Small finishing shops spray furniture, machine frames and vehicle parts in batches too large for a gun's own cup. They need a pressure paint tank that feeds one or two spray guns from a single fill and keeps heavy pigment from settling. The painter moves it full across the shop, tops it up during the job, and opens it for cleaning without tools. Two people lift it over steps. They will grab whatever looks like a handle, so every handhold must bear the full tank.

It works indoors at 5 to 40 °C, in flammable vapour. Only compressed air may power it, and every metal part of the vessel must be earthed. Paints are water-borne, or thinned with alcohols, ketones or esters. It will be sold in Europe, under the rules for pressure equipment and explosive atmospheres.

The maker builds spray and pressure equipment. It has general machining, sheet, welding and assembly shops, and regional suppliers for castings, forgings, pressings, mouldings, extrusions, springs, heat treatment, coatings and catalogue parts.

| Item | Target or limit |
|---|---|
| Yearly volume | 1,200 |
| Paint per fill | 10 L, up to 1.4 kg/L |
| Paint pressure | adjustable up to 3.5 bar, protected against a failed control |
| Water test | 1.5 times the protected pressure, no leak or lasting bend |
| Shop air | 5 to 7 bar, hose G1/4 |
| Gun hoses | two for paint and at least one for air, all G1/4 (ISO 228) |
| Stirring | adjustable to 400 rpm in paint; starts from any position |
| Height, to stow under a bench | 600 mm |
| Floor space, wherever it is rolled | 450 × 450 mm |
| Mass, full | 40 kg |
| Opening and closing | one person, no tools |

The designer's answer:

**What 10 litres under pressure asks for**

1. **Protected pressure: 4.1 bar.** The guns need 3.5 bar. A safety valve set at 4.1 bar leaves room for the regulator to wander without blowing off. The water test is then 6.15 bar.

2. **Pot: 243 mm bore, 299 mm deep inside.** It holds 13.4 L gross, so 10 L fills 75% of the depth and the air inlet stays clear of the paint. A 200 mm bore would need 427 mm of depth and bring the product to about 670 mm, over the 600 mm limit. A 300 mm bore would be lower, but the load on each of four clamps would rise from 5.3 to about 8 kN.

3. **Everything enters through the lid.** A bottom outlet would drain better, but a knocked fitting there empties the tank. The shell has no holes, and the lid carries motor, valves and dip tube away together for cleaning. The price is a heavy lid, which must rise 281 mm before the strainer clears the rim.

**Holding the lid down, and letting it go**

4. **Four swing bolts with wing nuts.** Pressure acts out to the rim's sealing bead at 128.5 mm radius: π × 128.5² × 0.41 = 21.3 kN, or 5.3 kN a clamp and 8.0 kN in the water test. One bridge with a centre screw would carry all 21.3 kN just where the agitator must stand. M12 bolts see 8,000 / 84 = 95 MPa in the test.

5. **Lugs with raised tips.** Each washer sits behind 2 mm tips. If a nut is slackened with pressure left inside, the lid presses the lug against the washer and the bolt cannot slip out, while the gasket loses its 1.5 mm of squeeze and leaks. Three to four turns (5 to 7 mm) free the washer once the tank is bled.

6. **Shell wall 4 mm, S355.** Hoop stress is only 0.41 × 121.5 / 4 = 12 MPa. The clevises decide the wall: each pulls 22.5 mm outside it, a moment of 5.3 kN × 22.5 mm = 120 N m. The lid is 6 mm S355, domed, with a flat middle for the agitator and a flat band for the gasket.

7. **Moulded EPDM gasket.** It is 8 mm thick, squeezed to 6.5 mm, or 19%. EPDM suits the listed paints. A lip behind a welded ring of rod keeps it in the lid.

**Stirring with air alone**

8. **Three-cylinder radial piston motor.** A two-bladed paddle sweeping 114 mm needs about 0.3 N m at 400 rpm (1.5 × 1,400 × 6.7² × 0.114⁵ / 2π, with an assumed power number of 1.5). Three 18 mm bores with 12 mm stroke sweep 9.2 cm³ a turn: 0.5 MPa × 9,160 mm³ / 2π = 0.73 N m at 5 bar, before friction. A vane motor runs far faster and would need a gearbox. A single cylinder of the same stroke and volume would need a 31 mm bore and could stop on dead centre. Strokes 120° apart avoid that. A needle valve sets the speed.

9. **Packed shaft seal.** Three PTFE packing rings sit in a brass box under the lid, its gland 61 mm above a full fill. A rubber lip would meet solvent and drying paint, and could not be tightened. Tank pressure pushes the 12 mm shaft up with 0.41 × 113 = 46 N, which a collar takes on a flanged dry bush.

10. **Floating coupling.** A sleeve on two spring pins, with 0.4 mm play over the 8 mm shaft ends, spares motor and seal from exact alignment.

**Air in, paint out**

11. **Split the air before the regulator.** Motor and gun get full supply, and only the tank is regulated. A deflector turns the tank's air sideways, so that it does not splash. A gauge and a lever bleed valve sit on the lid itself.

12. **Dip tube, strainer and two ball valves.** The tube has an 8 mm bore and each valve 6.5 mm. The strainer stands about 6 mm over the floor and 10 mm from the paddle. A 42 mm winged plug allows topping up after bleeding. Its O-ring seals in a bore, so finger torque is enough.

**Rolling and lifting**

13. **Casters outside the pot.** Swivels at 146 mm radius keep the wheel contacts at least 122 mm from the axis and let the floor hang between them, 37 mm off the ground. At 100 mm radius, under the pot, the contacts could come in to 76 mm and the pot would stand higher.

14. **Handholds for 320 N** (18 kg of tank, 14 kg of paint). Side handles are 6.5 mm S355 rod: 160 N × 34 mm / 27 mm³ = 202 MPa with the whole tank on one. A 10 mm hoop lifts the lid and guards the motor.

15. **Earthing.** A stud on the shell takes the lead. The lug tops stay bare, so the clamps earth the lid. The stirrer's shaft runs in PTFE and meets the motor only through loose pins. That is no sure path to earth, and a charged shaft can spark in the vapour. So a sprung copper-graphite brush, screwed dry into the stand, rubs on the upper collar, which a screw holds hard against the shaft. The stand's foot and the lid under it stay bare. At 400 rpm the brush rubs at 0.4 m/s, and its 2 N spring costs the motor less than 0.01 N m.

**Making 1,200 a year**

- Shell and lid: drawn or pressed, then trimmed; lid holes pierced after forming. No undercuts.
- Brackets, clevises, lugs: laser cut and formed in a U-die; the brackets' and clevises' holes are drilled after bending.
- Hoop, handles, gasket ring: bent rod, with straights between the hoop's and handles' bends.
- Bosses and fill neck: turned from weldable S235, tapped after welding.
- Swing bolts and wing nuts: forged with 6° draft, then machined.
- Motor housing: gravity die cast A356. Cylinder caps, 3,600 a year: pressure die cast A380. Both need draft and fillets.
- Brass fittings, seat, gland, collars and liners: turned C360.
- Crankshaft and crank pin: turned 42CrMo4, ground on the seats.
- Wetted shaft, tube, strainer and paddle: stainless.
- Coating: PTFE inside, then powder outside, after welding; threads, seats and earth contacts masked.
- Bought: casters, regulator, gauge, valves, pipe fittings, bearings, bushes, earthing brush, seals, packing, screws and clips.

**Order of assembly**

1. Weld the fittings to shell and lid, water test, coat.
2. Fit casters, swing bolts, pins and clips.
3. Build the motor: crank into the warmed housing, seal and low bearing, pistons with rods, liners, caps, rod retainer, grease, cover.
4. Snap in the gasket. Screw seat and stand together through the lid; fit shaft, paddle, collars, coupling and motor. Tighten the gland, set the collars, then screw in the earthing brush.
5. Fit deflector, dip tube, strainer, tee and paint valves.
6. Fit the regulator before its neighbours, since its knob sweeps over their ports; then the other air fittings.
7. Lower the lid, clamp, leak test.

**Check against the brief**

- Volume, 1,200: processes chosen for it; not costed.
- 10 L: met, at 75% of the depth.
- 3.5 bar, protected: regulator to 4 bar, valve at 4.1 bar. If the regulator fails wide open, the valve's 5 mm bore (20 mm² at 5.1 bar absolute) passes under half of what the 6.5 mm air valve can feed (33 mm² at 8 bar). A restrictor before the tank, or a larger valve, must be sized and tested.
- Water test: to be tested. The bolts see only 95 MPa, but clevises, lugs, shell wall and lid are still open. Their stresses must be worked out before release; the wall may need plates under the clevises.
- Shop air and hoses: threads met, G1/4. The valves are rated 10 bar; the regulator's maker must confirm 7 bar at its inlet. Only one gun air outlet is fitted; a second port is plugged.
- Stirring: to be tested. After friction I estimate 0.4 N m at 5 bar, but only 0.2 N m at the worst crank angle, so thick paint may hold it at rest. If it does, the 18 mm bores must grow.
- Height: met, 541 mm over the hoop.
- Floor space: met, 390 mm with casters turned outward.
- Full mass: met by estimate, about 32 kg. Empty, it is about 18 kg, more than I would like for one person; stuffing box, gasket ring and bolt stops add to it.
- Handholds: to be tested. Bending stays below yield with the tank hanging upright, but welds and a one-sided grip on the hoop are still open. An upward pull at the hoop's back, with the tank held level, gives 160 N × 207 mm / 98 mm³ = 338 MPa at its feet, too near the 355 MPa of S355 to bear a jerk, so it needs thicker rod.
- No tools: wing nuts free the lid, though one person lifts it with all it carries. That mass, and the hand torque that squeezes the gasket to 6.5 mm, have yet to be calculated.
- Paints: lining, packing and EPDM seals suit those listed; the seals inside the bought valves and regulator are to be tested. EPDM swells in toluene, xylene and white spirit, so it must not soak in them.
- 5 to 40 °C: EPDM, NBR, PTFE and PA12 bear it. Icing of the motor's exhaust at 5 °C is to be tested; a freer muffler is the remedy.
- Earthing: provided for shell, lid and stirrer; resistance to be tested, also to the stirrer's shaft while it turns, and to dip tube and strainer, whose threads sit in sealing compound. Where it is too high, they need a bare contact.
- European rules: 4.1 bar × 14.1 L, with the space under the lid, = 58 bar·L, so the pressure directive applies; assessment still to be done, as is that of ignition hazards for explosive atmospheres.

Other trade-offs: paint about 18 mm deep at the middle stays below the strainer, and the packing needs tightening now and then, with the lower collar reset afterwards and the earthing brush checked for wear.

design.py (build123d, millimetres) builds the pieces and their assembly, and ends with product, the parts list, where each made piece names the folder of its shop programs. Part 1 of 2:

FILE: design.py
"""Pressure paint tank, 10 L, 4.1 bar, stirred by a three-cylinder radial piston air motor."""
from math import asin, cos, degrees, hypot, radians, sin, sqrt, tan
from types import SimpleNamespace as Sizes

from build123d import *


# Threads: major diameter, pitch, tap drill
G14 = Sizes(d=13.16, pitch=1.337, drill=11.8, grip=8)  # ISO 228 G1/4
G18 = Sizes(d=9.73, pitch=0.907, drill=8.8, grip=6)  # ISO 228 G1/8
M3, M4, M5, M6, M8, M12 = (Sizes(d=d, pitch=p, drill=h) for d, p, h in ((3, 0.5, 2.5), (4, 0.7, 3.3), (5, 0.8, 4.2), (6, 1, 5), (8, 1.25, 6.8), (12, 1.75, 10.2)))
M17, M20, M33 = (Sizes(d=d, pitch=1.5, drill=d - 1.5) for d in (17, 20, 33))

# Tank
RATED_BAR, SUPPLY_BAR = 4.1, 7
QUARTERS = (0, 90, 180, 270)
KNUCKLE_Z, BAND_Z, PIVOT_Z, HANDLE_Z = 72, 353, 303, 244  # heights over the floor
SHELL = Sizes(r=125.5, wall=4, high=268.5, rim=130, flare=3, knuckle=20, crown=400)  # PTFE-lined
BRACKET = Sizes(t=4, bend=4, wide=34, long=35, high=35, nose=11, top=8)
SPACER = Sizes(d=18, t=4)  # welded under the bracket and tapped with it
CASTER = Sizes(wheel=50, high=62, stem=12, tread=20, trail=24, head=32, axle=6, r=146, turned=(-55, 120, -22, -74))
HANDLE = Sizes(d=6.5, bend=8, wide=78, out=34, foot=23, at=(-45, 135))
EARTH = Sizes(at=45, z=290, long=16, flange=7.5, t=0.8, nut=5.2)  # stud for the earth lead

# Clamps
CLAMP_R = 148
CLEVIS = Sizes(t=4, bend=4, wide=28, above=17, below=24, nose=23, heel=-3, round=6, hole=10.3)
PIN = Sizes(d=10, long=35, groove=7, width=0.95, at=14.6)  # grooves for DIN 6799 clips
BOLT = Sizes(eye=22, wide=18, hole=10.2, long=87, thread=36, draft=6)
NUT = Sizes(base=28, top=23, high=19, lobe=13, reach=23, rise=21, thick=8, draft=6, edge=1.5, blend=3, turned=(72, -10, -60, 4))
WASHER = Sizes(d=28, bore=14, t=2.5, scatter=0.08)  # BS 4320 form C; the nut takes up the scatter of the lug's height
LUG = Sizes(t=4, bend=7, wide=24, back=118, tip=167, above=12, below=12, lip=2, lip_long=5)  # its top stays bare, so that the clamps earth the lid
STOP = Sizes(r=141.5, t=4, above=8, below=6, play=0.2)  # ends the lug's slot and keeps the bolt upright

# Lid
LID = Sizes(r=137, t=6, corner=10, skirt=27, crease=108, blend=10, dome=300, rise=19, play=0.3)  # PTFE-lined
GASKET = Sizes(inner=121, thick=8, tight=2, lip=1.5, rod=6)  # its lip snaps behind a ring of rod, which forms a groove with the skirt
HOOP = Sizes(d=10, ring=131, gap=79, straight=20, bend=12, leg=175, splay=9, lean=8.5, back=62, at=45)
BOSS = Sizes(d=20, long=22, collar=22, shoulder=14.5)  # goes in from inside up to its collar and is welded there
PORTS = dict(gauge=(-135, 94), inlet=(-76, 87), safety=(-44, 94), bleed=(-22, 77), outlet=(160, 82))  # bearing, radius
NECK = Sizes(d=42, long=27, collar=45, shoulder=21, seal=35, deep=9.5, at=(45, 78))  # as the bosses
PLUG = Sizes(cap=4, play=0.2, land=6.5, start=8.5, thread=19, relief=30.6, bore=24, wing=13, thick=6, turned=-20)
PLUG_SEAL = Sizes(bore=31, cord=2, groove=31.6, width=2.7, z=-3.6)  # seals in the bore, however lightly the plug is tightened

# Air and paint fittings
TEE = Sizes(af=22, high=34, branch=25, bore=8, turned=75)
DIP = Sizes(d=16, bore=8, long=282, thread=12, relief=11.2, relief_long=2.5, grip=10, af=14, flats=(-30, -18))
STRAINER = Sizes(d=32, neck=20, high=25, skirt=9, bore=24, seat=28, deep=4, groove=29.4, ring=1.2, af=17, flats=8)
DEFLECTOR = Sizes(af=17, long=16, bore=7, hole=5, at=9)
RISER = Sizes(af=16, long=19, bore=7, ports=(0, 120), thread=4.5)
GUN_AIR = Sizes(af=14, long=8, bore=5, nut=17, cap=12)  # G1/4 hose nipple and its cap
REGULATOR = Sizes(wide=24, high=28, nipple=8, turned=-48)
AIR_TEE = Sizes(d=17, arm=13)
VALVE = Sizes(reach=12, bore=6.5, ball=11, lever=33, deck=10, ajar=30, bleed_faces=-125)
NEEDLE = Sizes(reach=8, outlet=13, knob=22, high=24)
GAUGE = Sizes(d=42, deep=24, high=28, zero=-135, sweep=270)
UNION = Sizes(long=16, tube=5, bore=3, socket=9)

# Agitator
STAND = Sizes(d=44, bore=36, floor=13, window=40, wide=29, corner=3, collar=52, shoulder=59, high=69, socket=40, faces=-122, bolts=(-18, 102, 222), bolt_z=64)
SEAT = Sizes(af=32, head=25, bore=12.3, roof=4, thread=11, proud=0.5)  # its head is the stuffing box
FACE_SEAL = Sizes(bore=23, cord=2, width=2.5, deep=1.6)  # in the head of the seat
PACKING = Sizes(d=M20.drill, thick=3.2, rings=3)
GLAND = Sizes(af=24, head=6, long=19, nose=18.2, nose_long=5, lock=3)  # nipped up after the shaft is in, and again as the packing wears
BUSH = Sizes(bore=12, d=14, tight=0.06, long=12, flange=20, t=1)  # ISO 3547; the flanges take the thrust of both collars
SHAFT = Sizes(d=11.95, top=413.5, long=354, end=8, end_long=15, flat=1, waist=11.2)
COLLAR = Sizes(d=19, long=11, play=0.2)
BRUSH = Sizes(d=2.5, long=9, af=10, head=4, at=148, up=8.75)  # rubs on the upper collar, above its screw, and earths the shaft through the stand, whose foot stays bare
COUPLING = Sizes(d=16, long=30, bore=8.4, pin=7.5)  # floats on its two pins, so that motor and seat need not line up
SPRING_PIN = Sizes(d=3, free=3.3, wall=0.6, long=14, clear=3.4)  # ISO 8752
HUB = Sizes(d=22, long=20, spigot=17, z=63)
BLADE = Sizes(t=3, bend=3, r=49, half=13, root=16, flap=17, pitch=45, hole=17.5)

# Air motor; heights are taken from the plane of the cylinders
MOTOR_FACES, CYLINDERS, CRANK_POSE = -102, (0, 120, 240), 90
CASE = Sizes(r=32.5, top=26, under=-19, neck=23.5, waist=-25, shoulder=-54, end=-63.5, draft=1, blend=1.5, room=25.25, floor=-16, bore=24, tight=0.008, relief=19.5, nipple=180)  # packed with grease
PAD = Sizes(face=38, side=34, corner=3, screws=26, thread=7, pilot=9, rib=9, clear=19, seat=26.5, gallery=25, step=33)
PORT = Sizes(at=-33, face=28, wide=16, exhaust=-27.5, inlet=-40.5, feed=-34, spread=8.5, d=4, passage=3.5, slope=38, vent=2.5, vent_r=17, thread=7.5, pilot=9.5)
RIBS = ((-8, CASE.shoulder), (44, -43))  # bearing, lower end
COVER = Sizes(t=2.5, spigot=9, play=0.1, bore=40, groove=47, width=4.4, screw_z=-4.5, screws=(120, 240))
CAP = Sizes(flange=4, d=28, high=18, bore=24.8, end=2.5, hole=3.4, draft=2, recess=29.8, deep=1.6)
LINER = Sizes(d=21, tight=0.055, bore=18, long=25)
PISTON = Sizes(d=17.88, crown=10.5, skirt=6, groove=14.6, width=2.6, land=1.5, slot=5.4, pocket=14, room=5, pin=4, tight=0.02)
ROD = Sizes(t=5, long=34.5, foot=19, span=90, lip=3, small=9, shank=6, blend=3)  # the three feet ride side by side on the crank bearing
RETAINER = Sizes(d=22, t=1.5, play=0.2)  # a cup over the rods' lips; once it is lifted off, the pistons come out through the liners
CRANK = Sizes(throw=6, web=30, top=-5, collar=17.5, valve=15, play=0.05, groove=11, flat=3.5, nose=12, end=-80.5, tight=0.008)
CRANK_PIN = Sizes(d=6, long=14.5, collar=8.5, deep=6.5, tight=0.02)
TOP_BEARING, LOW_BEARING = Sizes(bore=15, ring=17.9, d=24, wide=5), Sizes(bore=12, ring=15.8, d=24, wide=6)  # 6802 and 6901
CRANK_BEARING = Sizes(bore=6, ring=8.9, d=15, wide=5)  # 696
LIP_SEAL = Sizes(d=22, wide=6, top=-46.5, land=3)  # keeps the inlet air out of the low bearing
CIRCLIP, ROD_CLIP = Sizes(groove=11.5, t=1, d=15.5), Sizes(groove=5.7, t=0.7, d=9)  # DIN 471
SEAL_CLIP = Sizes(groove=23, t=1, bore=17.5)  # DIN 472

# Places that follow from the sizes
BRACKET_R = sqrt(SHELL.r**2 - (BRACKET.wide / 2 - BRACKET.t) ** 2)
RIM_ROUND = SHELL.rim - SHELL.r - SHELL.flare
STAND_Z = BAND_Z + LID.rise
MOTOR_Z = STAND_Z + STAND.high - CASE.shoulder
SEAT_STEM = LID.t + STAND.floor + SEAT.proud
SEAT_Z = STAND_Z - LID.t
COUPLING_Z = (SHAFT.top + MOTOR_Z + CRANK.end) / 2
SHAFT_PIN, CRANK_CROSS_PIN = COUPLING_Z - COUPLING.pin - SHAFT.top, COUPLING_Z + COUPLING.pin - MOTOR_Z
GLAND_Z = SEAT_Z - SEAT.roof - PACKING.rings * PACKING.thick
BUSH_Z = (SEAT_Z + SEAT_STEM, GLAND_Z - GLAND.long - GLAND.head)
COLLAR_Z = (BUSH_Z[0] + BUSH.t, BUSH_Z[1] - BUSH.t - COLLAR.play - COLLAR.long)
BRUSH_Z = COLLAR_Z[0] + BRUSH.up
SHAFT_WAIST, *SHAFT_FLATS = [z + COLLAR.long / 2 - SHAFT.top for z in COLLAR_Z] + [HUB.z + HUB.long / 2 - SHAFT.top]
VALVE_TOP = CASE.floor - TOP_BEARING.wide
INLET_Z, EXHAUST_Z = PORT.feed - PORT.spread, PORT.feed + PORT.spread
SEAL_Z = LIP_SEAL.top - LIP_SEAL.wide
LOW_SEAT = SEAL_Z - LIP_SEAL.land
CLIP_Z = LOW_SEAT - LOW_BEARING.wide
ROD_CLIP_Z = ROD.t / 2 + ROD.lip + RETAINER.t + RETAINER.play
CRANK_NOSE = CRANK.end + SHAFT.end_long
CUT = Mode.SUBTRACT


def rod(d, start, end, on=Plane.XY, mode=Mode.ADD):
    """A round feature along the plane's normal."""
    with BuildSketch(on.offset(start)) as section:
        Circle(d / 2)
    extrude(section.sketch, end - start, mode=mode)


def hexagon(af, start, end, on=Plane.XY, mode=Mode.ADD):
    with BuildSketch(on.offset(start)) as section:
        RegularPolygon(af / 2, 6, major_radius=False, rotation=30)
    extrude(section.sketch, end - start, mode=mode)


def turned(*corners, about=Location(), mode=Mode.ADD):
    """A revolved feature from its (diameter, height) corners."""
    with BuildSketch(Plane.XZ) as section:
        Polygon(*[(d / 2, z) for d, z in corners], align=None)
    add(about * revolve(section.sketch, Axis.Z, mode=Mode.PRIVATE), mode=mode)


def block(x, y, z, mode=Mode.ADD):
    with Locations((x[0], y[0], z[0])):
        Box(x[1] - x[0], y[1] - y[0], z[1] - z[0], align=Align.MIN, mode=mode)


def radial(bearing, z):
    """The plane whose normal points outward at this bearing and height."""
    return Plane((0, 0, z), x_dir=(0, 0, 1), z_dir=(cos(radians(bearing)), sin(radians(bearing)), 0))


def channel(on, size, deep, long):
    """Bent strip: the outside of its web lies on the plane's y axis, and its legs point along x."""
    with BuildSketch(on) as section:
        with Locations((deep, 0)):
            RectangleRounded(2 * deep, size.wide, size.bend + size.t)
            RectangleRounded(2 * (deep - size.t), size.wide - 2 * size.t, size.bend, mode=CUT)
    extrude(section.sketch, long, both=True, mode=Mode.INTERSECT)


def groove(d, outside, low, high):
    turned((d, low), (outside, low), (outside, high), (d, high), mode=CUT)


def dome(r, under=0):
    """Height of the lid's dome over its band, on top or so far under its skin."""
    return sqrt((LID.dome - under) ** 2 - r**2) - sqrt(LID.dome**2 - LID.crease**2)


def polar(bearing, r):
    return r * cos(radians(bearing)), r * sin(radians(bearing))


# Tank


def make_shell(rim=SHELL.rim):
    s = SHELL
    slope = degrees(asin((s.r - s.knuckle) / (s.crown - s.knuckle)))
    with BuildPart() as shell:
        with BuildSketch(Plane.XZ):
            with BuildLine():
                floor = CenterArc((0, (s.crown - s.knuckle) * cos(radians(slope))), s.crown, -90, slope)
                knuckle = JernArc(floor @ 1, floor % 1, s.knuckle, 90 - slope)
                wall = Line(knuckle @ 1, (s.r, s.high - s.wall - s.flare))
                flare = JernArc(wall @ 1, wall % 1, s.flare, -90)
                Line(flare @ 1, (rim, s.high - s.wall))
                offset(amount=s.wall, side=Side.LEFT)
            make_face()
            if rim == s.rim:  # the trimmed edge is rounded, so that the gasket seats on a bead
                with Locations((rim, s.high)):
                    Rectangle(RIM_ROUND, RIM_ROUND, align=Align.MAX, mode=CUT)
                with Locations((rim - RIM_ROUND, s.high - RIM_ROUND)):
                    Circle(RIM_ROUND)
        revolve(axis=Axis.Z)
    return shell.part


def bracket_side():
    b = BRACKET
    return [(1, 0), (b.long, 0), (b.long, b.nose), (b.top, b.high), (0, b.high), (0, b.t + b.bend), (1, b.t + b.bend)]


def make_caster_bracket():
    b = BRACKET
    with BuildPart() as bracket:
        with BuildSketch(Plane.XZ) as side:
            Polygon(*bracket_side(), align=None)
            fillet(side.vertices().filter_by(lambda v: v.X > 1 and v.Y > 0), b.t)
        extrude(amount=b.wide / 2, both=True)
        channel(Plane.ZY, b, b.high + b.wide, b.long)
        with Locations((CASTER.r - BRACKET_R, 0, b.t)):
            Hole(M8.d / 2, b.t)
    return bracket.part


def make_caster_pad():
    return make_ring(M8.d, SPACER.d, SPACER.t)


def make_side_handle():
    h = HANDLE
    y = h.wide / 2
    with BuildPart() as handle:
        with BuildLine() as path:
            FilletPolyline((0, -y, -h.foot), (0, -y, 0), (h.out, -y, 0), (h.out, y, 0), (0, y, 0), (0, y, -h.foot), radius=h.bend)
        with BuildSketch(Plane((0, -y, -h.foot))):
            Circle(h.d / 2)
        sweep(path=path.wire())
    return handle.part


# Clamps


def clevis_ear():
    c, back = CLEVIS, SHELL.r - CLAMP_R
    return [(back, -c.below), (c.heel, -c.below), (c.nose, c.above), (back, c.above)]


def make_clevis():
    c = CLEVIS
    with BuildPart() as clevis:
        with BuildSketch(Plane.XZ) as ear:
            Polygon(*clevis_ear(), align=None)
            fillet(ear.vertices().filter_by(lambda v: v.X > c.heel - 1), c.round)
            Circle(c.hole / 2, mode=CUT)
        extrude(amount=c.wide / 2, both=True)
        channel(Plane((SHELL.r - CLAMP_R, 0, 0)), c, 2 * c.wide, c.below)
    return clevis.part


def make_pivot_pin():
    p = PIN
    with BuildPart() as pin:
        Cylinder(p.d / 2, p.long)
        chamfer(pin.edges().filter_by(GeomType.CIRCLE), 0.5)
        for way in (1, -1):
            groove(p.groove, p.d, way * p.at, way * (p.at + p.width))
    return pin.part


def bolt_eye():
    b = BOLT
    rim = b.eye - b.wide * tan(radians(b.draft))
    turned((0, -b.wide / 2), (rim, -b.wide / 2), (b.eye, 0), (rim, b.wide / 2), (0, b.wide / 2), about=Rot(90, 0, 0))
    fillet(edges().filter_by(lambda e: abs(e.center().Y) > b.wide / 2 - 0.1), 1.5)


def make_swing_bolt():
    b = BOLT
    with BuildPart() as bolt:
        bolt_eye()
        turned((0, 0), (M12.d, 0), (M12.d, b.long - 1.2), (M12.d - 2.4, b.long), (0, b.long))
        rod(b.hole, -b.wide, b.wide, Plane.XZ, CUT)
    return bolt.part


def make_wing_nut(stock=0):
    n, fall = NUT, NUT.base / 2 * tan(radians(NUT.draft))
    with BuildPart() as nut:
        turned((0, -2 * stock - fall), (n.base, -2 * stock - fall), (n.base, 0), (n.top, n.high), (0, n.high))
        with BuildSketch(Plane.YZ):  # draft on both ends of the hub
            Polygon((0, n.high), (-n.base / 2, n.high - fall), (-n.base / 2, -stock), (0, -stock - fall), (n.base / 2, -stock), (n.base / 2, n.high - fall), align=None)
        extrude(amount=n.base, both=True, mode=Mode.INTERSECT)
        with BuildSketch(Plane.XZ) as outline:
            with Locations((n.reach, n.rise)):
                Circle(n.lobe)
            with Locations((n.top / 2 - 3, 5)):
                Circle(4)
            make_hull()
        web = extrude(Face(outline.sketch.wire().offset_2d(-n.edge)), n.thick / 2, both=True, taper=n.draft)  # the wings' flat faces blend into the hub
        add(web.rotate(Axis.Z, 180))
        fillet(nut.edges().filter_by(GeomType.HYPERBOLA).filter_by(lambda e: e.length > n.high / 2), n.blend)
        for way in (1, -1):
            side = extrude(outline.sketch, way * n.thick / 2, taper=n.draft, mode=Mode.PRIVATE)
            side = side.solid().fillet(n.edge, [edge for edge in side.edges() if abs(edge.center().Y) > n.thick / 2 - 0.01])
            add([side, side.rotate(Axis.Z, 180)])
        if not stock:
            split(bisect_by=Plane.XY)
            rod(M12.d, 0, n.rise + n.lobe, mode=CUT)
    return nut.part


def lug_side():
    g = LUG
    return [(g.back, 0), (LID.r, 0), (LID.r, -g.below), (g.tip, -g.below), (g.tip, g.above + g.lip), (g.tip - g.lip_long + g.lip, g.above + g.lip), (g.tip - g.lip_long, g.above), (g.back, g.above)]


def make_lug():
    g = LUG
    with BuildPart() as lug:
        with BuildSketch(Plane.XZ) as side:
            Polygon(*lug_side(), align=None)
            fillet(side.vertices().filter_by(lambda v: (v.X, v.Y) == (LID.r, 0)), LID.corner)
            fillet(side.vertices().filter_by(lambda v: v.X == g.tip), 1.5)
        extrude(amount=g.wide / 2, both=True)
        channel(Plane((g.back, 0, 0)), g, 3 * g.wide, g.wide)
    return lug.part


def make_bolt_stop():
    s, half = STOP, LUG.wide / 2 - LUG.t - STOP.play / 2
    with BuildPart() as stop:
        block((-s.below, s.above), (-half, half), (0, s.t))
    return stop.part


# Lid


def lid_holes():
    """Centre and diameter of each pierced hole."""
    return [((0, 0), M20.d + 0.5), (polar(*NECK.at), NECK.d + LID.play), *[(polar(*at), BOSS.d + LID.play) for at in PORTS.values()]]


def make_lid(skirt=LID.skirt, pierced=True):
    d = LID
    flat = sqrt(d.dome**2 - (d.rise - dome(0) + d.dome) ** 2)
    with BuildPart() as lid:
        with BuildSketch(Plane.XZ):
            with BuildLine() as skin:
                Line((0, d.rise), (flat, d.rise))
                RadiusArc((flat, d.rise), (d.crease, 0), d.dome)
                Polyline((d.crease, 0), (d.r, 0), (d.r, -skirt))
            line = skin.wire()
            for x, radius in ((flat, 4 * d.blend), (d.crease, d.blend), (d.r, d.corner)):
                line = line.fillet_2d(radius, [line.vertices().sort_by_distance((x, d.rise if x == flat else 0))[0]])
            make_face(line.offset_2d(d.t, side=Side.RIGHT).edges())
        revolve(axis=Axis.Z)
        for at, size in lid_holes() * pierced:
            rod(size, -skirt, d.rise, Plane((*at, 0)), CUT)
    return lid.part


def make_lid_gasket():
    g, outer = GASKET, LID.r - LID.t + GASKET.tight / 2
    with BuildPart() as gasket:
        with BuildSketch(Plane.XZ) as section:
            Polygon((g.inner - g.lip, 0), (g.inner, -g.rod / 2), (g.inner, -g.thick), (outer, -g.thick), (outer, 0), align=None)
            fillet(section.vertices().group_by(Axis.Y)[-1].sort_by(Axis.X)[-1], LID.corner - LID.t)
        revolve(axis=Axis.Z)
    return gasket.part


def make_gasket_ring():
    with BuildPart() as ring:
        Torus(GASKET.inner - GASKET.rod / 2, GASKET.rod / 2)
    return ring.part


def hoop_leg():
    """One end of the ring: where it leaves the circle, its heading there, and the way down the leg."""
    out, ahead = Vector(*polar(HOOP.gap, 1)), Vector(*polar(HOOP.gap - 90, 1))
    return out * HOOP.ring, ahead, -out * sin(radians(HOOP.splay)) - Vector(0, 0, cos(radians(HOOP.splay)))


def hoop_foot():
    start, ahead, down = hoop_leg()
    return start + ahead * (HOOP.straight + HOOP.bend) + down * (HOOP.bend + HOOP.leg)


def make_hoop():
    h = HOOP
    start, ahead, down = hoop_leg()
    with BuildPart() as hoop:
        with BuildLine() as path:
            FilletPolyline(start, start + ahead * (h.straight + h.bend), hoop_foot(), radius=h.bend)
            mirror(about=Plane.XZ)
            CenterArc((0, 0), h.ring, h.gap, 360 - 2 * h.gap)
        with BuildSketch(Plane(hoop_foot(), z_dir=down)):
            Circle(h.d / 2)
        sweep(path=path.wire())
    return hoop.part


def boss_outside(b):
    """A boss or the neck, from its top to its lower end."""
    return [(b.d - 1, 0), (b.d, -0.5), (b.d, -b.shoulder), (b.collar, -b.shoulder), (b.collar, -b.long)]


def make_port_boss():
    with BuildPart() as boss:
        turned((G14.d, 0), *boss_outside(BOSS), (G14.d, -BOSS.long))
    return boss.part


def make_fill_neck():
    n = NECK
    with BuildPart() as neck:
        turned((n.seal + 1, 0), *boss_outside(n), (M33.d, -n.long), (M33.d, -n.deep), (n.seal, -n.deep), (n.seal, -1.5))
    return neck.part


def make_fill_plug():
    p = PLUG
    with BuildPart() as plug:
        with BuildSketch(Plane.XZ) as wing:
            Rectangle(NECK.d, p.cap + p.wing, align=(Align.CENTER, Align.MIN))
        extrude(amount=p.thick / 2, both=True)
        turned((0, 0), (NECK.d, 0), (NECK.d, p.cap + p.wing - 6), (NECK.d - 12, p.cap + p.wing), (0, p.cap + p.wing), mode=Mode.INTERSECT)
        rod(NECK.d, 0, p.cap)
        turned((0, 0), (NECK.seal - p.play, 0), (NECK.seal - p.play, -p.land), (M33.d, -p.land), (M33.d, 1.2 - p.thread), (p.relief, -p.thread), (p.bore, -p.thread), (p.bore, -1), (0, -1))
        groove(p.relief, M33.d, -p.start, -p.land)
        groove(PLUG_SEAL.groove, NECK.seal, PLUG_SEAL.z - PLUG_SEAL.width / 2, PLUG_SEAL.z + PLUG_SEAL.width / 2)
    return plug.part


def make_ring(bore, d, t):
    with BuildPart() as ring:
        with BuildSketch():
            Circle(d / 2)
            Circle(bore / 2, mode=CUT)
        extrude(amount=t)
    return ring.part


# Air and paint fittings


def flats(af, low, high):
    """Two flats for a spanner, square to x."""
    for way in (1, -1):
        block(sorted((way * af / 2, way * af)), (-af, af), (low, high), CUT)


def spigot(thread, start, way, long=None, on=Plane.XY):
    """A male thread with its chamfer."""
    end = start + way * (long or thread.grip + 2)
    turned((0, start), (thread.d, start), (thread.d, end - way), (thread.d - 2, end), (0, end), about=on.location)


def make_outlet_tee():
    t = TEE
    with BuildPart() as tee:
        hexagon(t.af, 0, t.high)
        turned((0, 0), (t.af, 0), (t.af + 4, 2), (t.af + 4, t.high - 2), (t.af, t.high), (0, t.high), mode=Mode.INTERSECT)
        spigot(G14, 0, -1)
        rod(t.bore, -t.high, t.branch, mode=CUT)
        rod(G14.d, -t.af, t.af, radial(0, t.branch), CUT)
    return tee.part


def make_dip_tube():
    """The upper shoulder seats on the boss."""
    d = DIP
    with BuildPart() as tube:
        rod(d.d, d.thread - d.long, -d.thread)
        rod(d.relief, -d.thread, d.relief_long - d.thread)
        spigot(G14, d.relief_long - d.thread, 1, d.thread - d.relief_long)
        spigot(G14, d.thread - d.long, -1, d.thread)
        rod(d.bore, -d.long, 0, mode=CUT)
        flats(d.af, *d.flats)
    return tube.part

def strainer_outside():
    s = STRAINER
    return [(s.d, 0), (s.d, s.skirt), (s.neck, s.skirt + (s.d - s.neck) / 2), (s.neck, s.high)]


def make_strainer():
    s = STRAINER
    with BuildPart() as cup:
        turned((s.seat, 0), *strainer_outside(), (G14.d, s.high), (G14.d, s.skirt + (s.bore - G14.d) / 2 - 2), (s.bore, s.skirt - 2), (s.bore, s.deep), (s.seat, s.deep))
        rod(s.groove, s.deep - 2.1, s.deep - 0.8, mode=CUT)
        flats(s.af, s.high - s.flats, s.high)
    return cup.part

def make_air_deflector():
    d = DEFLECTOR
    with BuildPart() as deflector:
        hexagon(d.af, -d.long, 0)
        spigot(G14, 0, 1)
        rod(d.bore, -d.at - d.hole / 2, d.long, mode=CUT)
        rod(d.hole, -d.af, d.af, radial(0, -d.at), CUT)
    return deflector.part


def make_air_riser():
    r = RISER
    with BuildPart() as riser:
        hexagon(r.af, 2, r.long - 2)
        spigot(G14, 2, -1)
        spigot(G14, r.long - 2, 1)
        rod(r.bore, -r.long, 2 * r.long, mode=CUT)
        for bearing in r.ports:
            rod(G18.d, 0, r.af, radial(bearing, r.long / 2), CUT)
    return riser.part


# Agitator


def stand_outside():
    s = STAND
    return [(s.d, 0), (s.d, s.shoulder - 3), (s.collar, s.shoulder + 1), (s.collar, s.high)]


def make_stand():
    s = STAND
    with BuildPart() as stand:
        turned((M20.d, 0), *stand_outside(), (s.socket, s.high), (s.socket, s.shoulder), (s.bore, s.shoulder), (s.bore, s.floor), (M20.d, s.floor))
        with BuildSketch(radial(0, s.floor + s.window / 2)):
            RectangleRounded(s.window, s.wide, s.corner)
        extrude(amount=s.d, both=True, mode=CUT)
        for bearing in s.bolts:
            rod(M5.d, s.bore / 2, s.collar, radial(bearing - s.faces, s.bolt_z), CUT)
        rod(M6.d, 0, s.d, radial(BRUSH.at - s.faces, BRUSH_Z - STAND_Z), CUT)
    return stand.part


def make_shaft_seat():
    s = SEAT
    with BuildPart() as seat:
        hexagon(s.af, -s.head, 0)
        spigot(M20, 0, 1, SEAT_STEM)
        for d, start, end in ((s.bore, -s.head, SEAT_STEM), (BUSH.d, SEAT_STEM - BUSH.long, SEAT_STEM), (PACKING.d, -s.head, -s.roof), (M20.d, -s.head, s.thread - s.head)):
            rod(d, start, end, mode=CUT)
        add(Pos(0, 0, -FACE_SEAL.deep) * make_ring(FACE_SEAL.bore, FACE_SEAL.bore + 2 * FACE_SEAL.width, FACE_SEAL.deep), mode=CUT)
    return seat.part


def gland_outside():
    """From the nose to the head."""
    g = GLAND
    return [(g.nose, 0), (g.nose, -g.nose_long), (M20.d, -g.nose_long - 0.9), (M20.d, -g.long)]


def make_gland():
    g, end = GLAND, -GLAND.long - GLAND.head
    with BuildPart() as gland:
        turned((0, 0), *gland_outside(), (0, -g.long))
        hexagon(g.af, end, -g.long)
        rod(SEAT.bore, end, 0, mode=CUT)
        rod(BUSH.d, end, end + BUSH.long, mode=CUT)
    return gland.part


def shaft_waist():
    """The upper collar's screw bears in a waist with gentle flanks, which pass bushes and packing without harm."""
    s = SHAFT
    return [(d, SHAFT_WAIST + z) for d, z in ((s.d, 3), (s.waist, 1.5), (s.waist, -1.5), (s.d, -3))]


def make_shaft():
    s = SHAFT
    with BuildPart() as shaft:
        turned((0, 0), (s.end - 1, 0), (s.end, -0.5), (s.end, -s.end_long), (s.d - 1.2, -s.end_long), (s.d, -s.end_long - 2), *shaft_waist(), (s.d, 1 - s.long), (s.d - 2, -s.long), (0, -s.long))
        rod(SPRING_PIN.clear, -s.d, s.d, radial(0, SHAFT_PIN), CUT)
        for z in SHAFT_FLATS:
            block((BUSH.bore / 2 - s.flat, s.d), (-s.d, s.d), (z - 4, z + 4), CUT)
    return shaft.part


def make_collar():
    with BuildPart() as collar:
        rod(COLLAR.d, 0, COLLAR.long)
        chamfer(collar.edges().filter_by(GeomType.CIRCLE), 0.5)
        rod(BUSH.bore, 0, COLLAR.long, mode=CUT)
        rod(M3.d, 0, COLLAR.d, radial(0, COLLAR.long / 2), CUT)
    return collar.part


def make_coupling():
    c = COUPLING
    with BuildPart() as coupling:
        Cylinder(c.d / 2, c.long)
        chamfer(coupling.edges().filter_by(GeomType.CIRCLE), 0.5)
        Hole(c.bore / 2)
        for z in (c.pin, -c.pin):
            rod(SPRING_PIN.d, -c.d, c.d, radial(0, z), CUT)
    return coupling.part


def make_paddle_hub():
    h = HUB
    with BuildPart() as hub:
        turned((BUSH.bore, -BLADE.t), (h.spigot, -BLADE.t), (h.spigot, 0), (h.d, 0), (h.d, h.long - 1), (h.d - 2, h.long), (BUSH.bore, h.long))
        rod(M5.d, 0, h.d, radial(0, h.long / 2), CUT)
    return hub.part


def make_paddle():
    b = BLADE
    with BuildPart() as paddle:
        with BuildSketch(Plane.YZ.offset(b.root)):
            with BuildLine():
                bend = JernArc((b.half, 0), (1, 0), b.bend + b.t, b.pitch)
                Line(bend @ 1, bend @ 1 + bend % 1 * b.flap)
                offset(amount=b.t, side=Side.LEFT)
            make_face()
        flap = extrude(amount=b.r - b.root, dir=(1, 0, 0))
        add(flap.rotate(Axis.Z, 180))
        block((-b.r, b.r), (-b.half, b.half), (0, b.t))
        rod(b.hole, 0, b.t, mode=CUT)
    return paddle.part


# Air motor


def passage(bearing):
    """The plane at the inner end of a cylinder's slanted air passage, its normal pointing up and out."""
    return Plane((*polar(bearing, CRANK.valve / 2), PORT.feed), z_dir=(*polar(bearing, cos(radians(PORT.slope))), sin(radians(PORT.slope))))


def case_outside(face=PAD.face, stock=0):
    """Neck, port boss, crankcase, pads and ribs as the die forms them, drafted from the plane of the cylinders."""
    c, half, slope = CASE, PAD.side / 2, tan(radians(CASE.draft))
    top, end = c.top + stock, c.shoulder - stock
    across = lambda r, z: (2 * (r - abs(z) * slope), z)
    seams = lambda r, low, high: edges().filter_by(lambda e: all(abs(hypot((e @ u).X, (e @ u).Y) - r) < 1 for u in (0, 0.5, 1)) and low < abs((e @ 0.5).Z) < high and e.geom_type != GeomType.LINE)
    turned((0, c.under), across(c.neck, c.under), across(c.neck, end), (0, end))
    with BuildSketch(Plane(radial(PORT.at, c.under).offset(PORT.face).location * Rot(0, -c.draft, 0))) as boss:
        with Locations((PORT.inlet - c.under, 0)):
            Circle(PORT.wide / 2)
        Rectangle(0.01, PORT.wide + 1, align=(Align.MAX, Align.CENTER))
        make_hull()
    extrude(boss.sketch, -PORT.wide / 2)
    fillet(seams(c.neck, 1 - c.under, -1 - c.shoulder), c.blend)
    turned((0, top), across(c.r, top), across(c.r, 0), across(c.r, c.under), across(c.neck - 1, c.waist), (0, c.waist))
    for bearing in CYLINDERS:
        with BuildSketch(radial(bearing, 0).offset(face)) as pad:
            Polygon((0, half), *[(x * half, y * half * (1 - slope)) for x, y in ((-1, 1), (-1, -1))], (0, -half), *[(x * half, y * half * (1 - slope)) for x, y in ((1, -1), (1, 1))], align=None)
            fillet(pad.vertices().filter_by(lambda v: v.X != 0), PAD.corner)
        extrude(pad.sketch, c.neck - face)
    fillet(seams(c.r, 1, half + 1), c.blend)
    for bearing in CYLINDERS:
        rod(PAD.rib, 0, (PAD.step + 1.5 - CRANK.valve / 2) / cos(radians(PORT.slope)), passage(bearing))
    for bearing, end in RIBS:
        turned((0, c.under), (6, c.under), (4, end), (0, end), about=Pos(*polar(bearing, c.neck - 1.4)))


def case_bores():
    """From the top down to the valve's bore, and from the lower end up to it. The bearing seats are K7."""
    c, seat = CASE, CASE.bore - CASE.tight
    return ([(2 * c.room, c.top), (2 * c.room, c.floor), (seat + 0.6, c.floor), (seat, c.floor - 0.5), (seat, VALVE_TOP), (c.relief, VALVE_TOP), (c.relief, VALVE_TOP - 0.5)],
            [(seat + 0.6, c.end), (seat, c.end + 0.5), (seat, LOW_SEAT), (LIP_SEAL.d + 0.4, LOW_SEAT), (LIP_SEAL.d, LOW_SEAT + 0.5), (LIP_SEAL.d, LIP_SEAL.top)])


def case_threads():
    """For the grease nipple and the cover's set screws."""
    return [(M6, radial(CASE.nipple, 0)), *[(M4, radial(bearing, CASE.top + COVER.screw_z)) for bearing in COVER.screws]]


def make_motor_housing():
    c, (upper, lower) = CASE, case_bores()
    with BuildPart() as housing:
        case_outside()
        turned((0, c.shoulder), (STAND.socket - 0.1, c.shoulder), (STAND.socket - 0.1, c.end + 1), (STAND.socket - 2.1, c.end), (0, c.end))
        turned((0, c.top), *upper, (CRANK.valve, upper[-1][1]), (CRANK.valve, LIP_SEAL.top), *lower[::-1], (0, c.end), mode=CUT)
        rod(SEAL_CLIP.groove, SEAL_Z - SEAL_CLIP.t - 0.1, SEAL_Z, mode=CUT)
        for bearing in CYLINDERS:
            on = radial(bearing, 0)
            for d, start in ((PAD.clear, 0), (LINER.d, PAD.seat), (PAD.gallery, PAD.step)):
                rod(d, start, PAD.face, on, CUT)
            with Locations(on.offset(PAD.face)), GridLocations(PAD.screws, PAD.screws, 2, 2):
                CounterBoreHole(M3.drill / 2, M3.d / 2, PAD.thread, PAD.pilot)
            rod(PORT.passage, -PORT.passage, PAD.face, passage(bearing), CUT)
        for z, drilling in ((PORT.inlet, INLET_Z), (PORT.exhaust, EXHAUST_Z)):
            for d, start, high in ((PORT.d, 0, drilling), (G18.drill, PORT.face - PORT.pilot, z), (G18.d, PORT.face - PORT.thread, z)):
                rod(d, start, PORT.face, radial(PORT.at, high), CUT)
        rod(PORT.vent, EXHAUST_Z, c.floor, Plane((*polar(PORT.at, PORT.vent_r), 0)), CUT)
        for thread, on in case_threads():
            rod(thread.d, 0, c.r, on, CUT)
    return housing.part


def cover_outside():
    """From the spigot's end up. A blade in the chamfer under the rim lifts the cover."""
    c, d, spigot = COVER, 2 * CASE.r - 1, 2 * CASE.room - COVER.play
    return [(spigot - 1, -c.spigot), (spigot, 0.5 - c.spigot), (spigot, 0), (d - 2, 0), (d, 0.6), (d, c.t - 0.5), (d - 1, c.t)]


def make_motor_cover():
    c = COVER
    with BuildPart() as cover:
        turned((0, 0), (c.bore, 0), (c.bore, -c.spigot), *cover_outside(), (0, c.t))
        groove(c.groove, 2 * CASE.room, c.screw_z - c.width / 2, c.screw_z + c.width / 2)
    return cover.part


def make_cylinder_cap():
    c, slope = CAP, 2 * tan(radians(CAP.draft))
    with BuildPart() as cap:
        with BuildSketch():
            RectangleRounded(PAD.side, PAD.side, PAD.corner)
        extrude(amount=c.flange, taper=c.draft)
        turned((0, c.flange), (c.d + slope * (c.high - c.flange), c.flange), (c.d, c.high), (0, c.high))
        fillet(cap.edges().sort_by(Axis.Z)[-1], 1)
        fillet(cap.edges().filter_by_position(Axis.Z, c.flange, c.flange).sort_by(SortBy.LENGTH)[-1], 0.6)
        turned((0, 0), (c.recess + slope * c.deep, 0), (c.recess, c.deep), (c.bore, c.deep), (c.bore - slope * (c.high - c.end), c.high - c.end), (0, c.high - c.end), mode=CUT)
        fillet(cap.edges().filter_by_position(Axis.Z, c.high - c.end, c.high - c.end), 1)
        for hole in GridLocations(PAD.screws, PAD.screws, 2, 2):
            turned((0, 0), (c.hole + slope * c.flange, 0), (c.hole, c.flange), (0, c.flange), about=hole, mode=CUT)
    return cap.part


def make_liner():
    n, d = LINER, LINER.d + LINER.tight
    with BuildPart() as liner:
        turned((n.bore + 1, 0), (d - 0.6, 0), (d, 1), (d, n.long), (n.bore + 1, n.long), (n.bore, n.long - 1.5), (n.bore, 1.5))
    return liner.part


def make_piston():
    p = PISTON
    with BuildPart() as piston:
        rod(p.d, -p.skirt, p.crown)
        chamfer(piston.edges().filter_by(GeomType.CIRCLE), 0.3)
        groove(p.groove, p.d, p.crown - p.land - p.width, p.crown - p.land)
        with BuildSketch(Plane.XY.offset(-p.skirt)):
            SlotOverall(p.pocket, p.slot, rotation=90)
        extrude(amount=p.skirt + p.room, mode=CUT)
        rod(p.pin - p.tight, -p.d, p.d, Plane.YZ, CUT)
    return piston.part


def make_connecting_rod():
    r = ROD
    with BuildPart() as link:
        with BuildSketch() as foot:
            Polygon((0, 0), polar(-r.span / 2, r.foot), polar(r.span / 2, r.foot), align=None)
            Circle(r.foot / 2, mode=Mode.INTERSECT)
        extrude(amount=r.t / 2 + r.lip)
        with BuildSketch() as outline:
            add(foot.sketch)
            with Locations((r.long / 2 + r.shank / 2, 0)):
                Rectangle(r.long - r.shank, r.shank)
            with Locations((r.long, 0)):
                Circle(r.small / 2)
            fillet(outline.vertices().filter_by(lambda v: abs(abs(v.Y) - r.shank / 2) < 0.01), r.blend)
        extrude(amount=r.t / 2, both=True)
        Hole(CRANK_BEARING.d / 2)
        with Locations((r.long, 0)):
            Hole((PISTON.pin + 0.05) / 2)
    return link.part


def make_rod_retainer():
    """It lies on the lips, with its floor at z = 0."""
    r, bore, rim = RETAINER, CRANK_PIN.d + RETAINER.play, RETAINER.play - ROD.lip
    with BuildPart() as cup:
        turned((bore, 0), (ROD.foot + r.play, 0), (ROD.foot + r.play, rim), (r.d, rim), (r.d, r.t), (bore, r.t))
    return cup.part


def crank_outside(stock=0):
    """From the output end up to the web."""
    k, end = CRANK, SHAFT.end
    nose, valve, seat = k.nose + (stock or k.tight), k.valve + (stock or -k.play), k.valve + (stock or k.tight)
    return [(end - 1, k.end), (end, k.end + 0.5), (end, CRANK_NOSE), (nose - 1, CRANK_NOSE), (nose, CRANK_NOSE + 1), (nose, LIP_SEAL.top + 0.5), (valve, LIP_SEAL.top + 0.5), (valve, VALVE_TOP), (seat, VALVE_TOP),
            (seat, CASE.floor), (k.collar, CASE.floor), (k.collar, CASE.floor + 1), (k.web, CASE.floor + 1), (k.web, k.top)]


def crank_grooves():
    """Diameter, lower and upper edge: circlip, inlet and exhaust."""
    return [(CIRCLIP.groove, CLIP_Z - CIRCLIP.t - 0.1, CLIP_Z), *[(CRANK.groove, z - PORT.d / 2, z + PORT.d / 2) for z in (INLET_Z, EXHAUST_Z)]]


def make_crankshaft():
    """The pin lies toward +y. The flat toward +x feeds a cylinder, the one toward -x vents it."""
    k = CRANK
    with BuildPart() as crank:
        turned((0, k.end), *crank_outside(), (0, k.top))
        for d, low, high in crank_grooves():
            groove(d, k.collar, low, high)
        block((k.flat, k.web), (-k.web, k.web), (INLET_Z - PORT.d / 2, PORT.feed + PORT.d / 2), CUT)
        block((-k.web, -k.flat), (-k.web, k.web), (PORT.feed - PORT.d / 2, EXHAUST_Z + PORT.d / 2), CUT)
        rod(SPRING_PIN.clear, -k.web, k.web, radial(0, CRANK_CROSS_PIN), CUT)
        with Locations((0, k.throw, k.top)):
            Hole(CRANK_PIN.d / 2, CRANK_PIN.deep + 1)
        with BuildSketch(Plane.XY.offset(k.top)):  # the web is cut away beside the pin, and the rest is the counterweight
            with Locations((k.collar / 2 + 5, k.web / 2), (-k.collar / 2 - 5, k.web / 2)):
                SlotOverall(k.web, 10, rotation=90)
        extrude(amount=CASE.floor + 1 - k.top, mode=CUT)
    return crank.part


def crank_pin_ends(stock=0):
    """The stub and the bearing's seat, each from its end to the collar."""
    p = CRANK_PIN
    stub, seat, shoulder = p.d + (stock or p.tight), p.d + (stock or CRANK.tight), -CRANK.top - CRANK_BEARING.wide / 2
    return [(stub - 0.8, -p.deep), (stub, 0.8 - p.deep), (stub, 0), (p.collar, 0)], [(seat - 0.6, p.long), (seat, p.long - 0.5), (seat, shoulder), (p.collar, shoulder)]


def make_crank_pin():
    p, (stub, seat), clip = CRANK_PIN, crank_pin_ends(), ROD_CLIP_Z - CRANK.top
    with BuildPart() as pin:
        turned((0, -p.deep), *stub, *seat[::-1], (0, p.long))
        groove(ROD_CLIP.groove, p.collar, clip, clip + ROD_CLIP.t + 0.1)
    return pin.part


# Bought parts


def make_screw(thread, long, head=None):
    """ISO 4762 with a "socket" head, ISO 4017 with a "hex" head, or an ISO 4026 set screw."""
    d = thread.d
    with BuildPart() as screw:
        turned((0, 0), (d, 0), (d, 0.6 * thread.pitch - long), (d - 1.2 * thread.pitch, -long), (0, -long))
        if head == "hex":
            hexagon(1.6 * d, 0, 0.7 * d)
        elif head:
            rod(1.5 * d + 1, 0, d)
            hexagon(d - 0.5, 0.45 * d, d, mode=CUT)
        else:
            hexagon(d / 2, -0.39 * long, 0, mode=CUT)
    return screw.part


def make_e_clip():
    with BuildPart() as clip:
        add(make_ring(PIN.groove, 2 * PIN.groove, 0.9))
        block((0, PIN.d), (-0.43 * PIN.groove, 0.43 * PIN.groove), (0, 1), CUT)
    return clip.part


def make_circlip(bore, d, t):
    with BuildPart() as clip:
        add(make_ring(bore, d, t))
        block((0, d), (-1, 1), (0, t), CUT)
    return clip.part


def make_o_ring(bore, cord):
    with BuildPart() as ring:
        Torus((bore + cord) / 2, cord / 2)
    return ring.part


def make_bearing_ring(size, outer):
    return make_ring(size.ring + 0.2, size.d, size.wide) if outer else make_ring(size.bore, size.ring, size.wide)


def make_lip_seal():
    """The lip looks up, toward the pressure."""
    s, shaft = LIP_SEAL, CRANK.nose
    with BuildPart() as seal:
        turned((shaft + 0.6, 0), (s.d + 0.2, 0), (s.d + 0.2, s.wide), (s.d - 3, s.wide), (s.d - 3, 2), (shaft + 3, 2), (shaft + 3, s.wide - 1), (shaft + 0.6, s.wide - 1), (shaft - 0.6, s.wide - 2), (shaft + 0.6, 2))
    return seal.part


def make_bush():
    """The flange stands on z = 0."""
    b, d = BUSH, BUSH.d + BUSH.tight
    with BuildPart() as bush:
        turned((b.bore, b.t), (b.flange, b.t), (b.flange, 0), (d, 0), (d, b.t - b.long), (b.bore, b.t - b.long))
    return bush.part


def make_nut(thread, af, high):
    with BuildPart() as nut:
        hexagon(af, 0, high)
        turned((thread.d, 0), (af, 0), (1.2 * af, 0.06 * af), (1.2 * af, high - 0.06 * af), (af, high), (thread.d, high), mode=Mode.INTERSECT)
    return nut.part


def make_earth_stud():
    e = EARTH
    with BuildPart() as stud:
        rod(e.flange, 0, e.t)
        spigot(M6, e.t, 1, e.long)
    return stud.part


def make_grease_nipple():
    with BuildPart() as nipple:
        spigot(M6, 0, -1, 5.5)
        hexagon(7, 0, 3)
        turned((0, 3), (4.8, 3), (4.8, 5), (6.5, 6.5), (6.5, 7.5), (4.5, 9.5), (0, 9.5))
    return nipple.part


def make_wrist_pin():
    with BuildPart() as pin:
        rod(PISTON.pin, 0, 16)
        chamfer(pin.edges().filter_by(GeomType.CIRCLE), 0.4)
    return pin.part


def make_spring_pin():
    """At its free diameter."""
    p = SPRING_PIN
    with BuildPart() as pin:
        Cylinder(p.free / 2, p.long)
        Hole(p.free / 2 - p.wall)
        block((0, p.free), (-0.4, 0.4), (-p.long, p.long), CUT)
    return pin.part


def make_earth_brush():
    """The sleeve's head stands on z = 0, and the brush reaches down to the collar."""
    b = BRUSH
    with BuildPart() as brush:
        spigot(M6, 0, -1, b.long)
        hexagon(b.af, 0, b.head)
        rod(b.d, (COLLAR.d - STAND.d) / 2, 0)
    return brush.part


def make_mesh():
    with BuildPart() as mesh:
        with BuildSketch():
            Circle(STRAINER.seat / 2 + 0.1)
            with Locations([at for at in GridLocations(3, 3, 8, 8) if at.position.length < STRAINER.bore / 2 - 1.5]):
                Rectangle(2.4, 2.4, mode=CUT)
        extrude(amount=0.8)
    return mesh.part


def make_caster_stem():
    with BuildPart() as stem:
        spigot(M8, 0, 1, CASTER.stem)
        hexagon(14, -3, 0)
        turned((0, -3), (CASTER.head - 6, -3), (CASTER.head, -5), (CASTER.head, -7), (10, -7), (10, -10.2), (14, -10.2), (14, -12), (0, -12))
    return stem.part


def make_caster_fork():
    c, axle = CASTER, CASTER.wheel / 2 - CASTER.high
    with BuildPart() as fork:
        with BuildSketch(Plane.XZ):
            Polygon((-13, -7.1), (-13, -14), (c.trail, axle), (c.head / 2 + 3, -7.1), align=None)
            with Locations((c.trail, axle)):
                Circle(7)
            make_hull()
        extrude(amount=c.tread / 2 + 3, both=True)
        rod(c.head + 2, -10.1, -7.1)
        block((-c.head, c.wheel), (-c.tread / 2 - 1, c.tread / 2 + 1), (-c.high, -10.1), CUT)
        rod(10.2, -12, 0, mode=CUT)
        on = Plane.XZ.shift_origin((c.trail, 0, axle))
        rod(c.axle, -c.tread / 2 - 2, c.tread / 2 + 2, on)
        for way in (1, -1):
            rod(c.axle + 3, way * (c.tread / 2 + 3), way * (c.tread / 2 + 4.5), on)
    return fork.part


def make_caster_wheel():
    c = CASTER
    with BuildPart() as wheel:
        Cylinder(c.wheel / 2, c.tread)
        fillet(wheel.edges().filter_by(GeomType.CIRCLE), 4)
        Cylinder(c.axle, c.tread + 1.6)
        Hole(c.axle / 2 + 0.1)
    return wheel.part


def make_valve_body():
    """Ball valve along x, with its stem along z."""
    v = VALVE
    with BuildPart() as body:
        rod(15, -6, 6, Plane.YZ)
        for way in (1, -1):
            hexagon(14, 6 * way, (v.reach - 2) * way, Plane.YZ)
            spigot(G14, (v.reach - 2) * way, way, on=Plane.YZ)
        rod(9, 0, v.deck)
        rod(v.bore, -v.lever, v.lever, Plane.YZ, CUT)
        Sphere(v.ball / 2, mode=CUT)
        rod(4, 0, v.deck, mode=CUT)
    return body.part


def lever_arm(start, end, thick, wide):
    rise = [(0, VALVE.deck + 0.75), (8, VALVE.deck + 0.75), (15, VALVE.deck + 5), (VALVE.lever, VALVE.deck + 5)]
    with BuildSketch(Plane.YZ) as side:
        with BuildLine():
            FilletPolyline(*[(-y, z) for y, z in rise], radius=6)
        trace(line_width=thick)
        with Locations((-end, 0)):
            Rectangle(end - start, 4 * VALVE.deck, align=(Align.MIN, Align.CENTER), mode=Mode.INTERSECT)
    return extrude(side.sketch, wide / 2, both=True, mode=Mode.PRIVATE)


def make_valve_lever():
    """Ball, stem, lever and nut, shut."""
    v = VALVE
    with BuildPart() as lever:
        Sphere(v.ball / 2 - 0.02)
        rod(v.bore, -v.ball, v.ball, Plane.XZ, CUT)
        rod(3.96, v.bore / 2 + 1, v.deck + 6)
        rod(11, v.deck, v.deck + 1.5)
        add(lever_arm(0, v.lever - 3, 1.5, 6))
        hexagon(7, v.deck + 1.5, v.deck + 4.7)
    return lever.part

def make_valve_grip():
    with BuildPart() as grip:
        add(lever_arm(10, VALVE.lever, 3.5, 8))
        fillet(grip.edges().filter_by(Axis.Z).group_by(Axis.Y)[0], 3)
        add(lever_arm(0, VALVE.lever - 3, 1.5, 6), mode=CUT)
    return grip.part


def make_nipple():
    with BuildPart() as nipple:
        hexagon(14, 2, REGULATOR.nipple - 2)
        spigot(G14, 2, -1)
        spigot(G14, REGULATOR.nipple - 2, 1)
        rod(RISER.bore, -20, 20, mode=CUT)
    return nipple.part


def make_air_tee():
    t = AIR_TEE
    with BuildPart() as tee:
        rod(t.d, -t.arm, t.arm, Plane.YZ)
        rod(t.d - 0.5, -t.arm - 2, 0)
        rod(G14.d, -t.arm, t.arm, Plane.YZ, CUT)
        rod(G14.d, -t.arm - 2, 0, mode=CUT)
    return tee.part


def make_port_plug(head, high):
    """G1/8 with a hexagon head."""
    with BuildPart() as plug:
        hexagon(head, 0, high)
        spigot(G18, 0, -1, RISER.thread)
    return plug.part


def make_hose_nipple():
    g = GUN_AIR
    with BuildPart() as nipple:
        spigot(G18, 0, -1, RISER.thread)
        hexagon(g.af, 0, g.long)
        spigot(G14, g.long, 1)
        rod(g.bore, -g.long, 3 * g.long, mode=CUT)
    return nipple.part

def make_hose_cap():
    """Its floor lies at z = 0, on the nipple's end."""
    g = GUN_AIR
    with BuildPart() as cap:
        hexagon(g.nut, -G14.grip, g.cap - G14.grip)
        rod(G14.d, -G14.grip, 0, mode=CUT)
    return cap.part


def make_muffler():
    with BuildPart() as muffler:
        rod(11, 0, 1.5)
        spigot(G18, 0, -1, G18.grip)
        hexagon(4, -G18.grip, 1.5, mode=CUT)
    return muffler.part


def make_tube_union():
    u = UNION
    with BuildPart() as union:
        spigot(G18, 0, -1, G18.grip)
        hexagon(11, 0, 4)
        rod(8, 4, u.long)
        hexagon(10, 7, u.long - 1.5)
        rod(u.bore, -G18.grip, u.long, mode=CUT)
        rod(u.tube, u.long - u.socket, u.long, mode=CUT)
    return union.part


def make_needle_valve():
    """Along x, from the G1/4 spigot to the G1/8 socket."""
    n = NEEDLE
    with BuildPart() as body:
        rod(14, 2 - n.reach, n.outlet, Plane.YZ)
        hexagon(14.5, n.outlet - 6, n.outlet, Plane.YZ)
        spigot(G14, 2 - n.reach, -1, on=Plane.YZ)
        rod(10, 0, 10)
        hexagon(11, 10, 15)
        rod(UNION.bore, -n.high, n.high, Plane.YZ, CUT)
        rod(G18.d, n.outlet - G18.grip - 1, n.outlet, Plane.YZ, CUT)
        rod(M6.d, -3, 15, mode=CUT)
    return body.part


def make_needle_knob():
    n = NEEDLE
    with BuildPart() as knob:
        rod(n.knob, n.high - 6, n.high)
        chamfer(knob.edges().filter_by(GeomType.CIRCLE), 0.6)
        rod(M6.d, -3, n.high - 6)
    return knob.part


def make_safety_valve():
    with BuildPart() as valve:
        spigot(G14, 2, -1)
        hexagon(14, 2, 7)
        turned((0, 7), (11, 7), (11, 15), (9, 17), (4, 17), (4, 22), (6.5, 22.5), (6.5, 25), (4.5, 26), (0, 26))
        rod(5, -G14.grip, 3, mode=CUT)
        rod(3, -6, 6, radial(0, 11), CUT)
    return valve.part


def make_regulator_body():
    """Air passes down z; the knob stands along x."""
    r = REGULATOR
    with BuildPart() as body:
        block((-11, 9), (-r.wide / 2, r.wide / 2), (-r.high / 2, r.high / 2))
        fillet(body.edges().filter_by(Axis.X), 2)
        rod(16, -14, -11, Plane.YZ)
        rod(RISER.bore, -r.high, r.high, mode=CUT)
        for way in (1, -1):
            rod(G14.d, way * (r.high / 2 - G14.grip - 1), way * r.high, mode=CUT)
        turned((8, r.wide / 2 - 1), (10, r.wide / 2 - 1), (10, r.wide), (8, r.wide), about=Rot(90, 0, 0), mode=CUT)
        hexagon(4, r.wide / 2 - 3, r.wide, Plane.XZ, CUT)
    return body.part


def make_regulator_bonnet():
    r = REGULATOR
    with BuildPart() as bonnet:
        with BuildSketch():
            RectangleRounded(r.high, r.wide, 2)
        extrude(amount=3)
        with Locations((0, 0, 4)), GridLocations(r.high - 5, r.wide - 5, 2, 2):
            Cylinder(2.2, 2)
        turned((0, 3), (17, 3), (17, 9.5), (24, 9.5), (24, 11.5), (17, 11.5), (17, 24), (8, 24), (8, 32), (11, 32), (11, 34), (0, 34))
    return bonnet.part


def make_fluted(d, long, flutes):
    with BuildSketch() as outline:
        Circle(d / 2)
        with PolarLocations(d / 2 + 0.3, flutes):
            Circle(1.3, mode=CUT)
    extrude(outline.sketch, long)


def make_regulator_ring():
    with BuildPart() as ring:
        make_fluted(25, 6.5, 8)
        rod(17, 0, 6.5, mode=CUT)
    return ring.part


def make_regulator_knob():
    with BuildPart() as knob:
        make_fluted(22, 19, 12)
        rod(18, 19, 20)
        turned((0, 0), (8.2, 0), (8.2, 7.8), (11.2, 7.8), (11.2, 10.1), (0, 10.1), mode=CUT)
    return knob.part


def make_gauge_case():
    """The dial looks along z, and x points down the stem."""
    g = GAUGE
    with BuildPart() as case:
        turned((0, -g.deep / 3), (g.d - 3, -g.deep / 3), (g.d, 1.5 - g.deep / 3), (g.d, 2 * g.deep / 3 - 1), (g.d - 2, 2 * g.deep / 3), (g.d - 4, 2 * g.deep / 3), (g.d - 4, 9), (0, 9))
        rod(g.d - 2, 13.5, 14.5, mode=CUT)
    return case.part


def make_gauge_stem():
    g = GAUGE
    with BuildPart() as stem:
        block((g.d / 2 - 2, g.high - 2), (-6.5, 6.5), (-6.5, 6.5))
        spigot(G14, g.high - 2, 1, on=Plane.YZ)
        rod(g.d, -g.deep, g.deep, mode=CUT)
        rod(3, g.d / 2 + 2, 2 * g.high, Plane.YZ, CUT)
    return stem.part


def make_gauge_dial():
    g = GAUGE
    with BuildPart() as dial:
        rod(g.d - 4, 9, 10)
        with Locations((0, 0, 10)):
            with PolarLocations(g.d / 2 - 5, 31, 180 - g.sweep / 2, g.sweep, endpoint=True):
                Box(2, 0.4, 0.6, mode=CUT)
            with PolarLocations(g.d / 2 - 6, 7, 180 - g.sweep / 2, g.sweep, endpoint=True):
                Box(4, 0.7, 0.6, mode=CUT)
        turned((0, 10), (1.5, 10), (1.5, 11.2), (3, 11.2), (3, 12), (0, 12))
    return dial.part


def make_gauge_pointer():
    with BuildPart() as pointer:
        with BuildSketch(Plane.XY.offset(10.1)):
            Polygon((-7, -1.2), (15, -0.3), (15, 0.3), (-7, 1.2), align=None)
            Circle(2.2)
            Circle(0.8, mode=CUT)
        extrude(amount=1)
    return pointer.part


def make_gauge_window():
    with BuildPart() as window:
        rod(GAUGE.d - 2, 13.5, 14.5)
    return window.part


def make_air_tube(start, end):
    """Hollow from the floor of one union's socket to the other's, in a loop beside the stand."""
    out = lambda at, z: (at * Pos(0, 0, z)).position
    with BuildPart() as tube:
        with BuildLine() as path:
            Line(out(start, UNION.long - UNION.socket), out(start, UNION.long))
            Bezier(out(start, UNION.long), out(start, 95), out(start, 95) - (0, 0, 50), out(end, 65), out(end, UNION.long))
            Line(out(end, UNION.long), out(end, UNION.long - UNION.socket))
        with BuildSketch(Plane(start).offset(UNION.long - UNION.socket)):
            Circle(UNION.tube / 2)
            Circle(UNION.bore / 2, mode=CUT)
        sweep(path=path.wire())
    return tube.part


def on_lid(bearing, r, boss):
    """The top of a boss whose collar lies against the inside of the dome."""
    return Pos(*polar(bearing, r), BAND_Z + dome(r + boss.collar / 2, LID.t) + boss.shoulder)


def spun(bearing):
    return Rot(0, 0, bearing)


if __name__ == "__main__":
    OUT, FLIP = Rot(0, 90, 0), Rot(180, 0, 0)  # z along x, and z down
    quarter = [spun(a) for a in QUARTERS]
    swivel = [q * Pos(CASTER.r, 0, CASTER.high) * spun(turn - a) for q, a, turn in zip(quarter, QUARTERS, CASTER.turned)]
    axle = [at * Pos(CASTER.trail, 0, CASTER.wheel / 2 - CASTER.high) * Rot(90, 0, 0) for at in swivel]
    pivot = [q * Pos(CLAMP_R, 0, PIVOT_Z) for q in quarter]
    pin = [at * Rot(-90, 0, 0) for at in pivot]
    washer = [q * Pos(CLAMP_R, 0, BAND_Z + LUG.above + WASHER.scatter) for q in quarter]
    nut = [at * Pos(0, 0, WASHER.t) * spun(turn - a) for at, a, turn in zip(washer, QUARTERS, NUT.turned)]
    handle_x = sqrt((SHELL.r + HANDLE.d / 2) ** 2 - (HANDLE.wide / 2) ** 2)
    earth = radial(EARTH.at, EARTH.z).offset(SHELL.r).location
    leg = Vector(hoop_leg()[2]).rotate(Axis.Y, -HOOP.lean)
    hoop = spun(HOOP.at) * Pos(HOOP.back, 0, BAND_Z + HOOP.d / 2 * hypot(leg.X, leg.Y)) * Rot(0, -HOOP.lean, 0) * Pos(-hoop_foot().X, 0, -hoop_foot().Z)

    port = {name: on_lid(*at, BOSS) for name, at in PORTS.items()}
    neck = on_lid(*NECK.at, NECK)
    tee = port["outlet"] * Pos(0, 0, 2) * spun(TEE.turned)
    dip = port["outlet"] * Pos(0, 0, DIP.thread - BOSS.long)
    strainer = dip * Pos(0, 0, DIP.grip - DIP.long - STRAINER.high)
    deflector = port["inlet"] * Pos(0, 0, -BOSS.long - 2)
    regulator = port["inlet"] * Pos(0, 0, REGULATOR.nipple + REGULATOR.high / 2) * spun(REGULATOR.turned)
    bonnet = regulator * Pos(9, 0, 0) * OUT
    riser = regulator * Pos(0, 0, REGULATOR.high / 2)
    spare, gun_air = [riser * radial(a, RISER.long / 2).offset(RISER.af / 2).location for a in RISER.ports]
    hose_cap = gun_air * Pos(0, 0, GUN_AIR.long + G14.grip + 2)
    air_tee = riser * Pos(0, 0, RISER.long + AIR_TEE.arm + 2) * spun(90)
    needle = air_tee * spun(180) * Pos(AIR_TEE.arm + NEEDLE.reach, 0, 0)

    gauge = port["gauge"] * Pos(0, 0, GAUGE.high) * spun(PORTS["gauge"][0]) * OUT
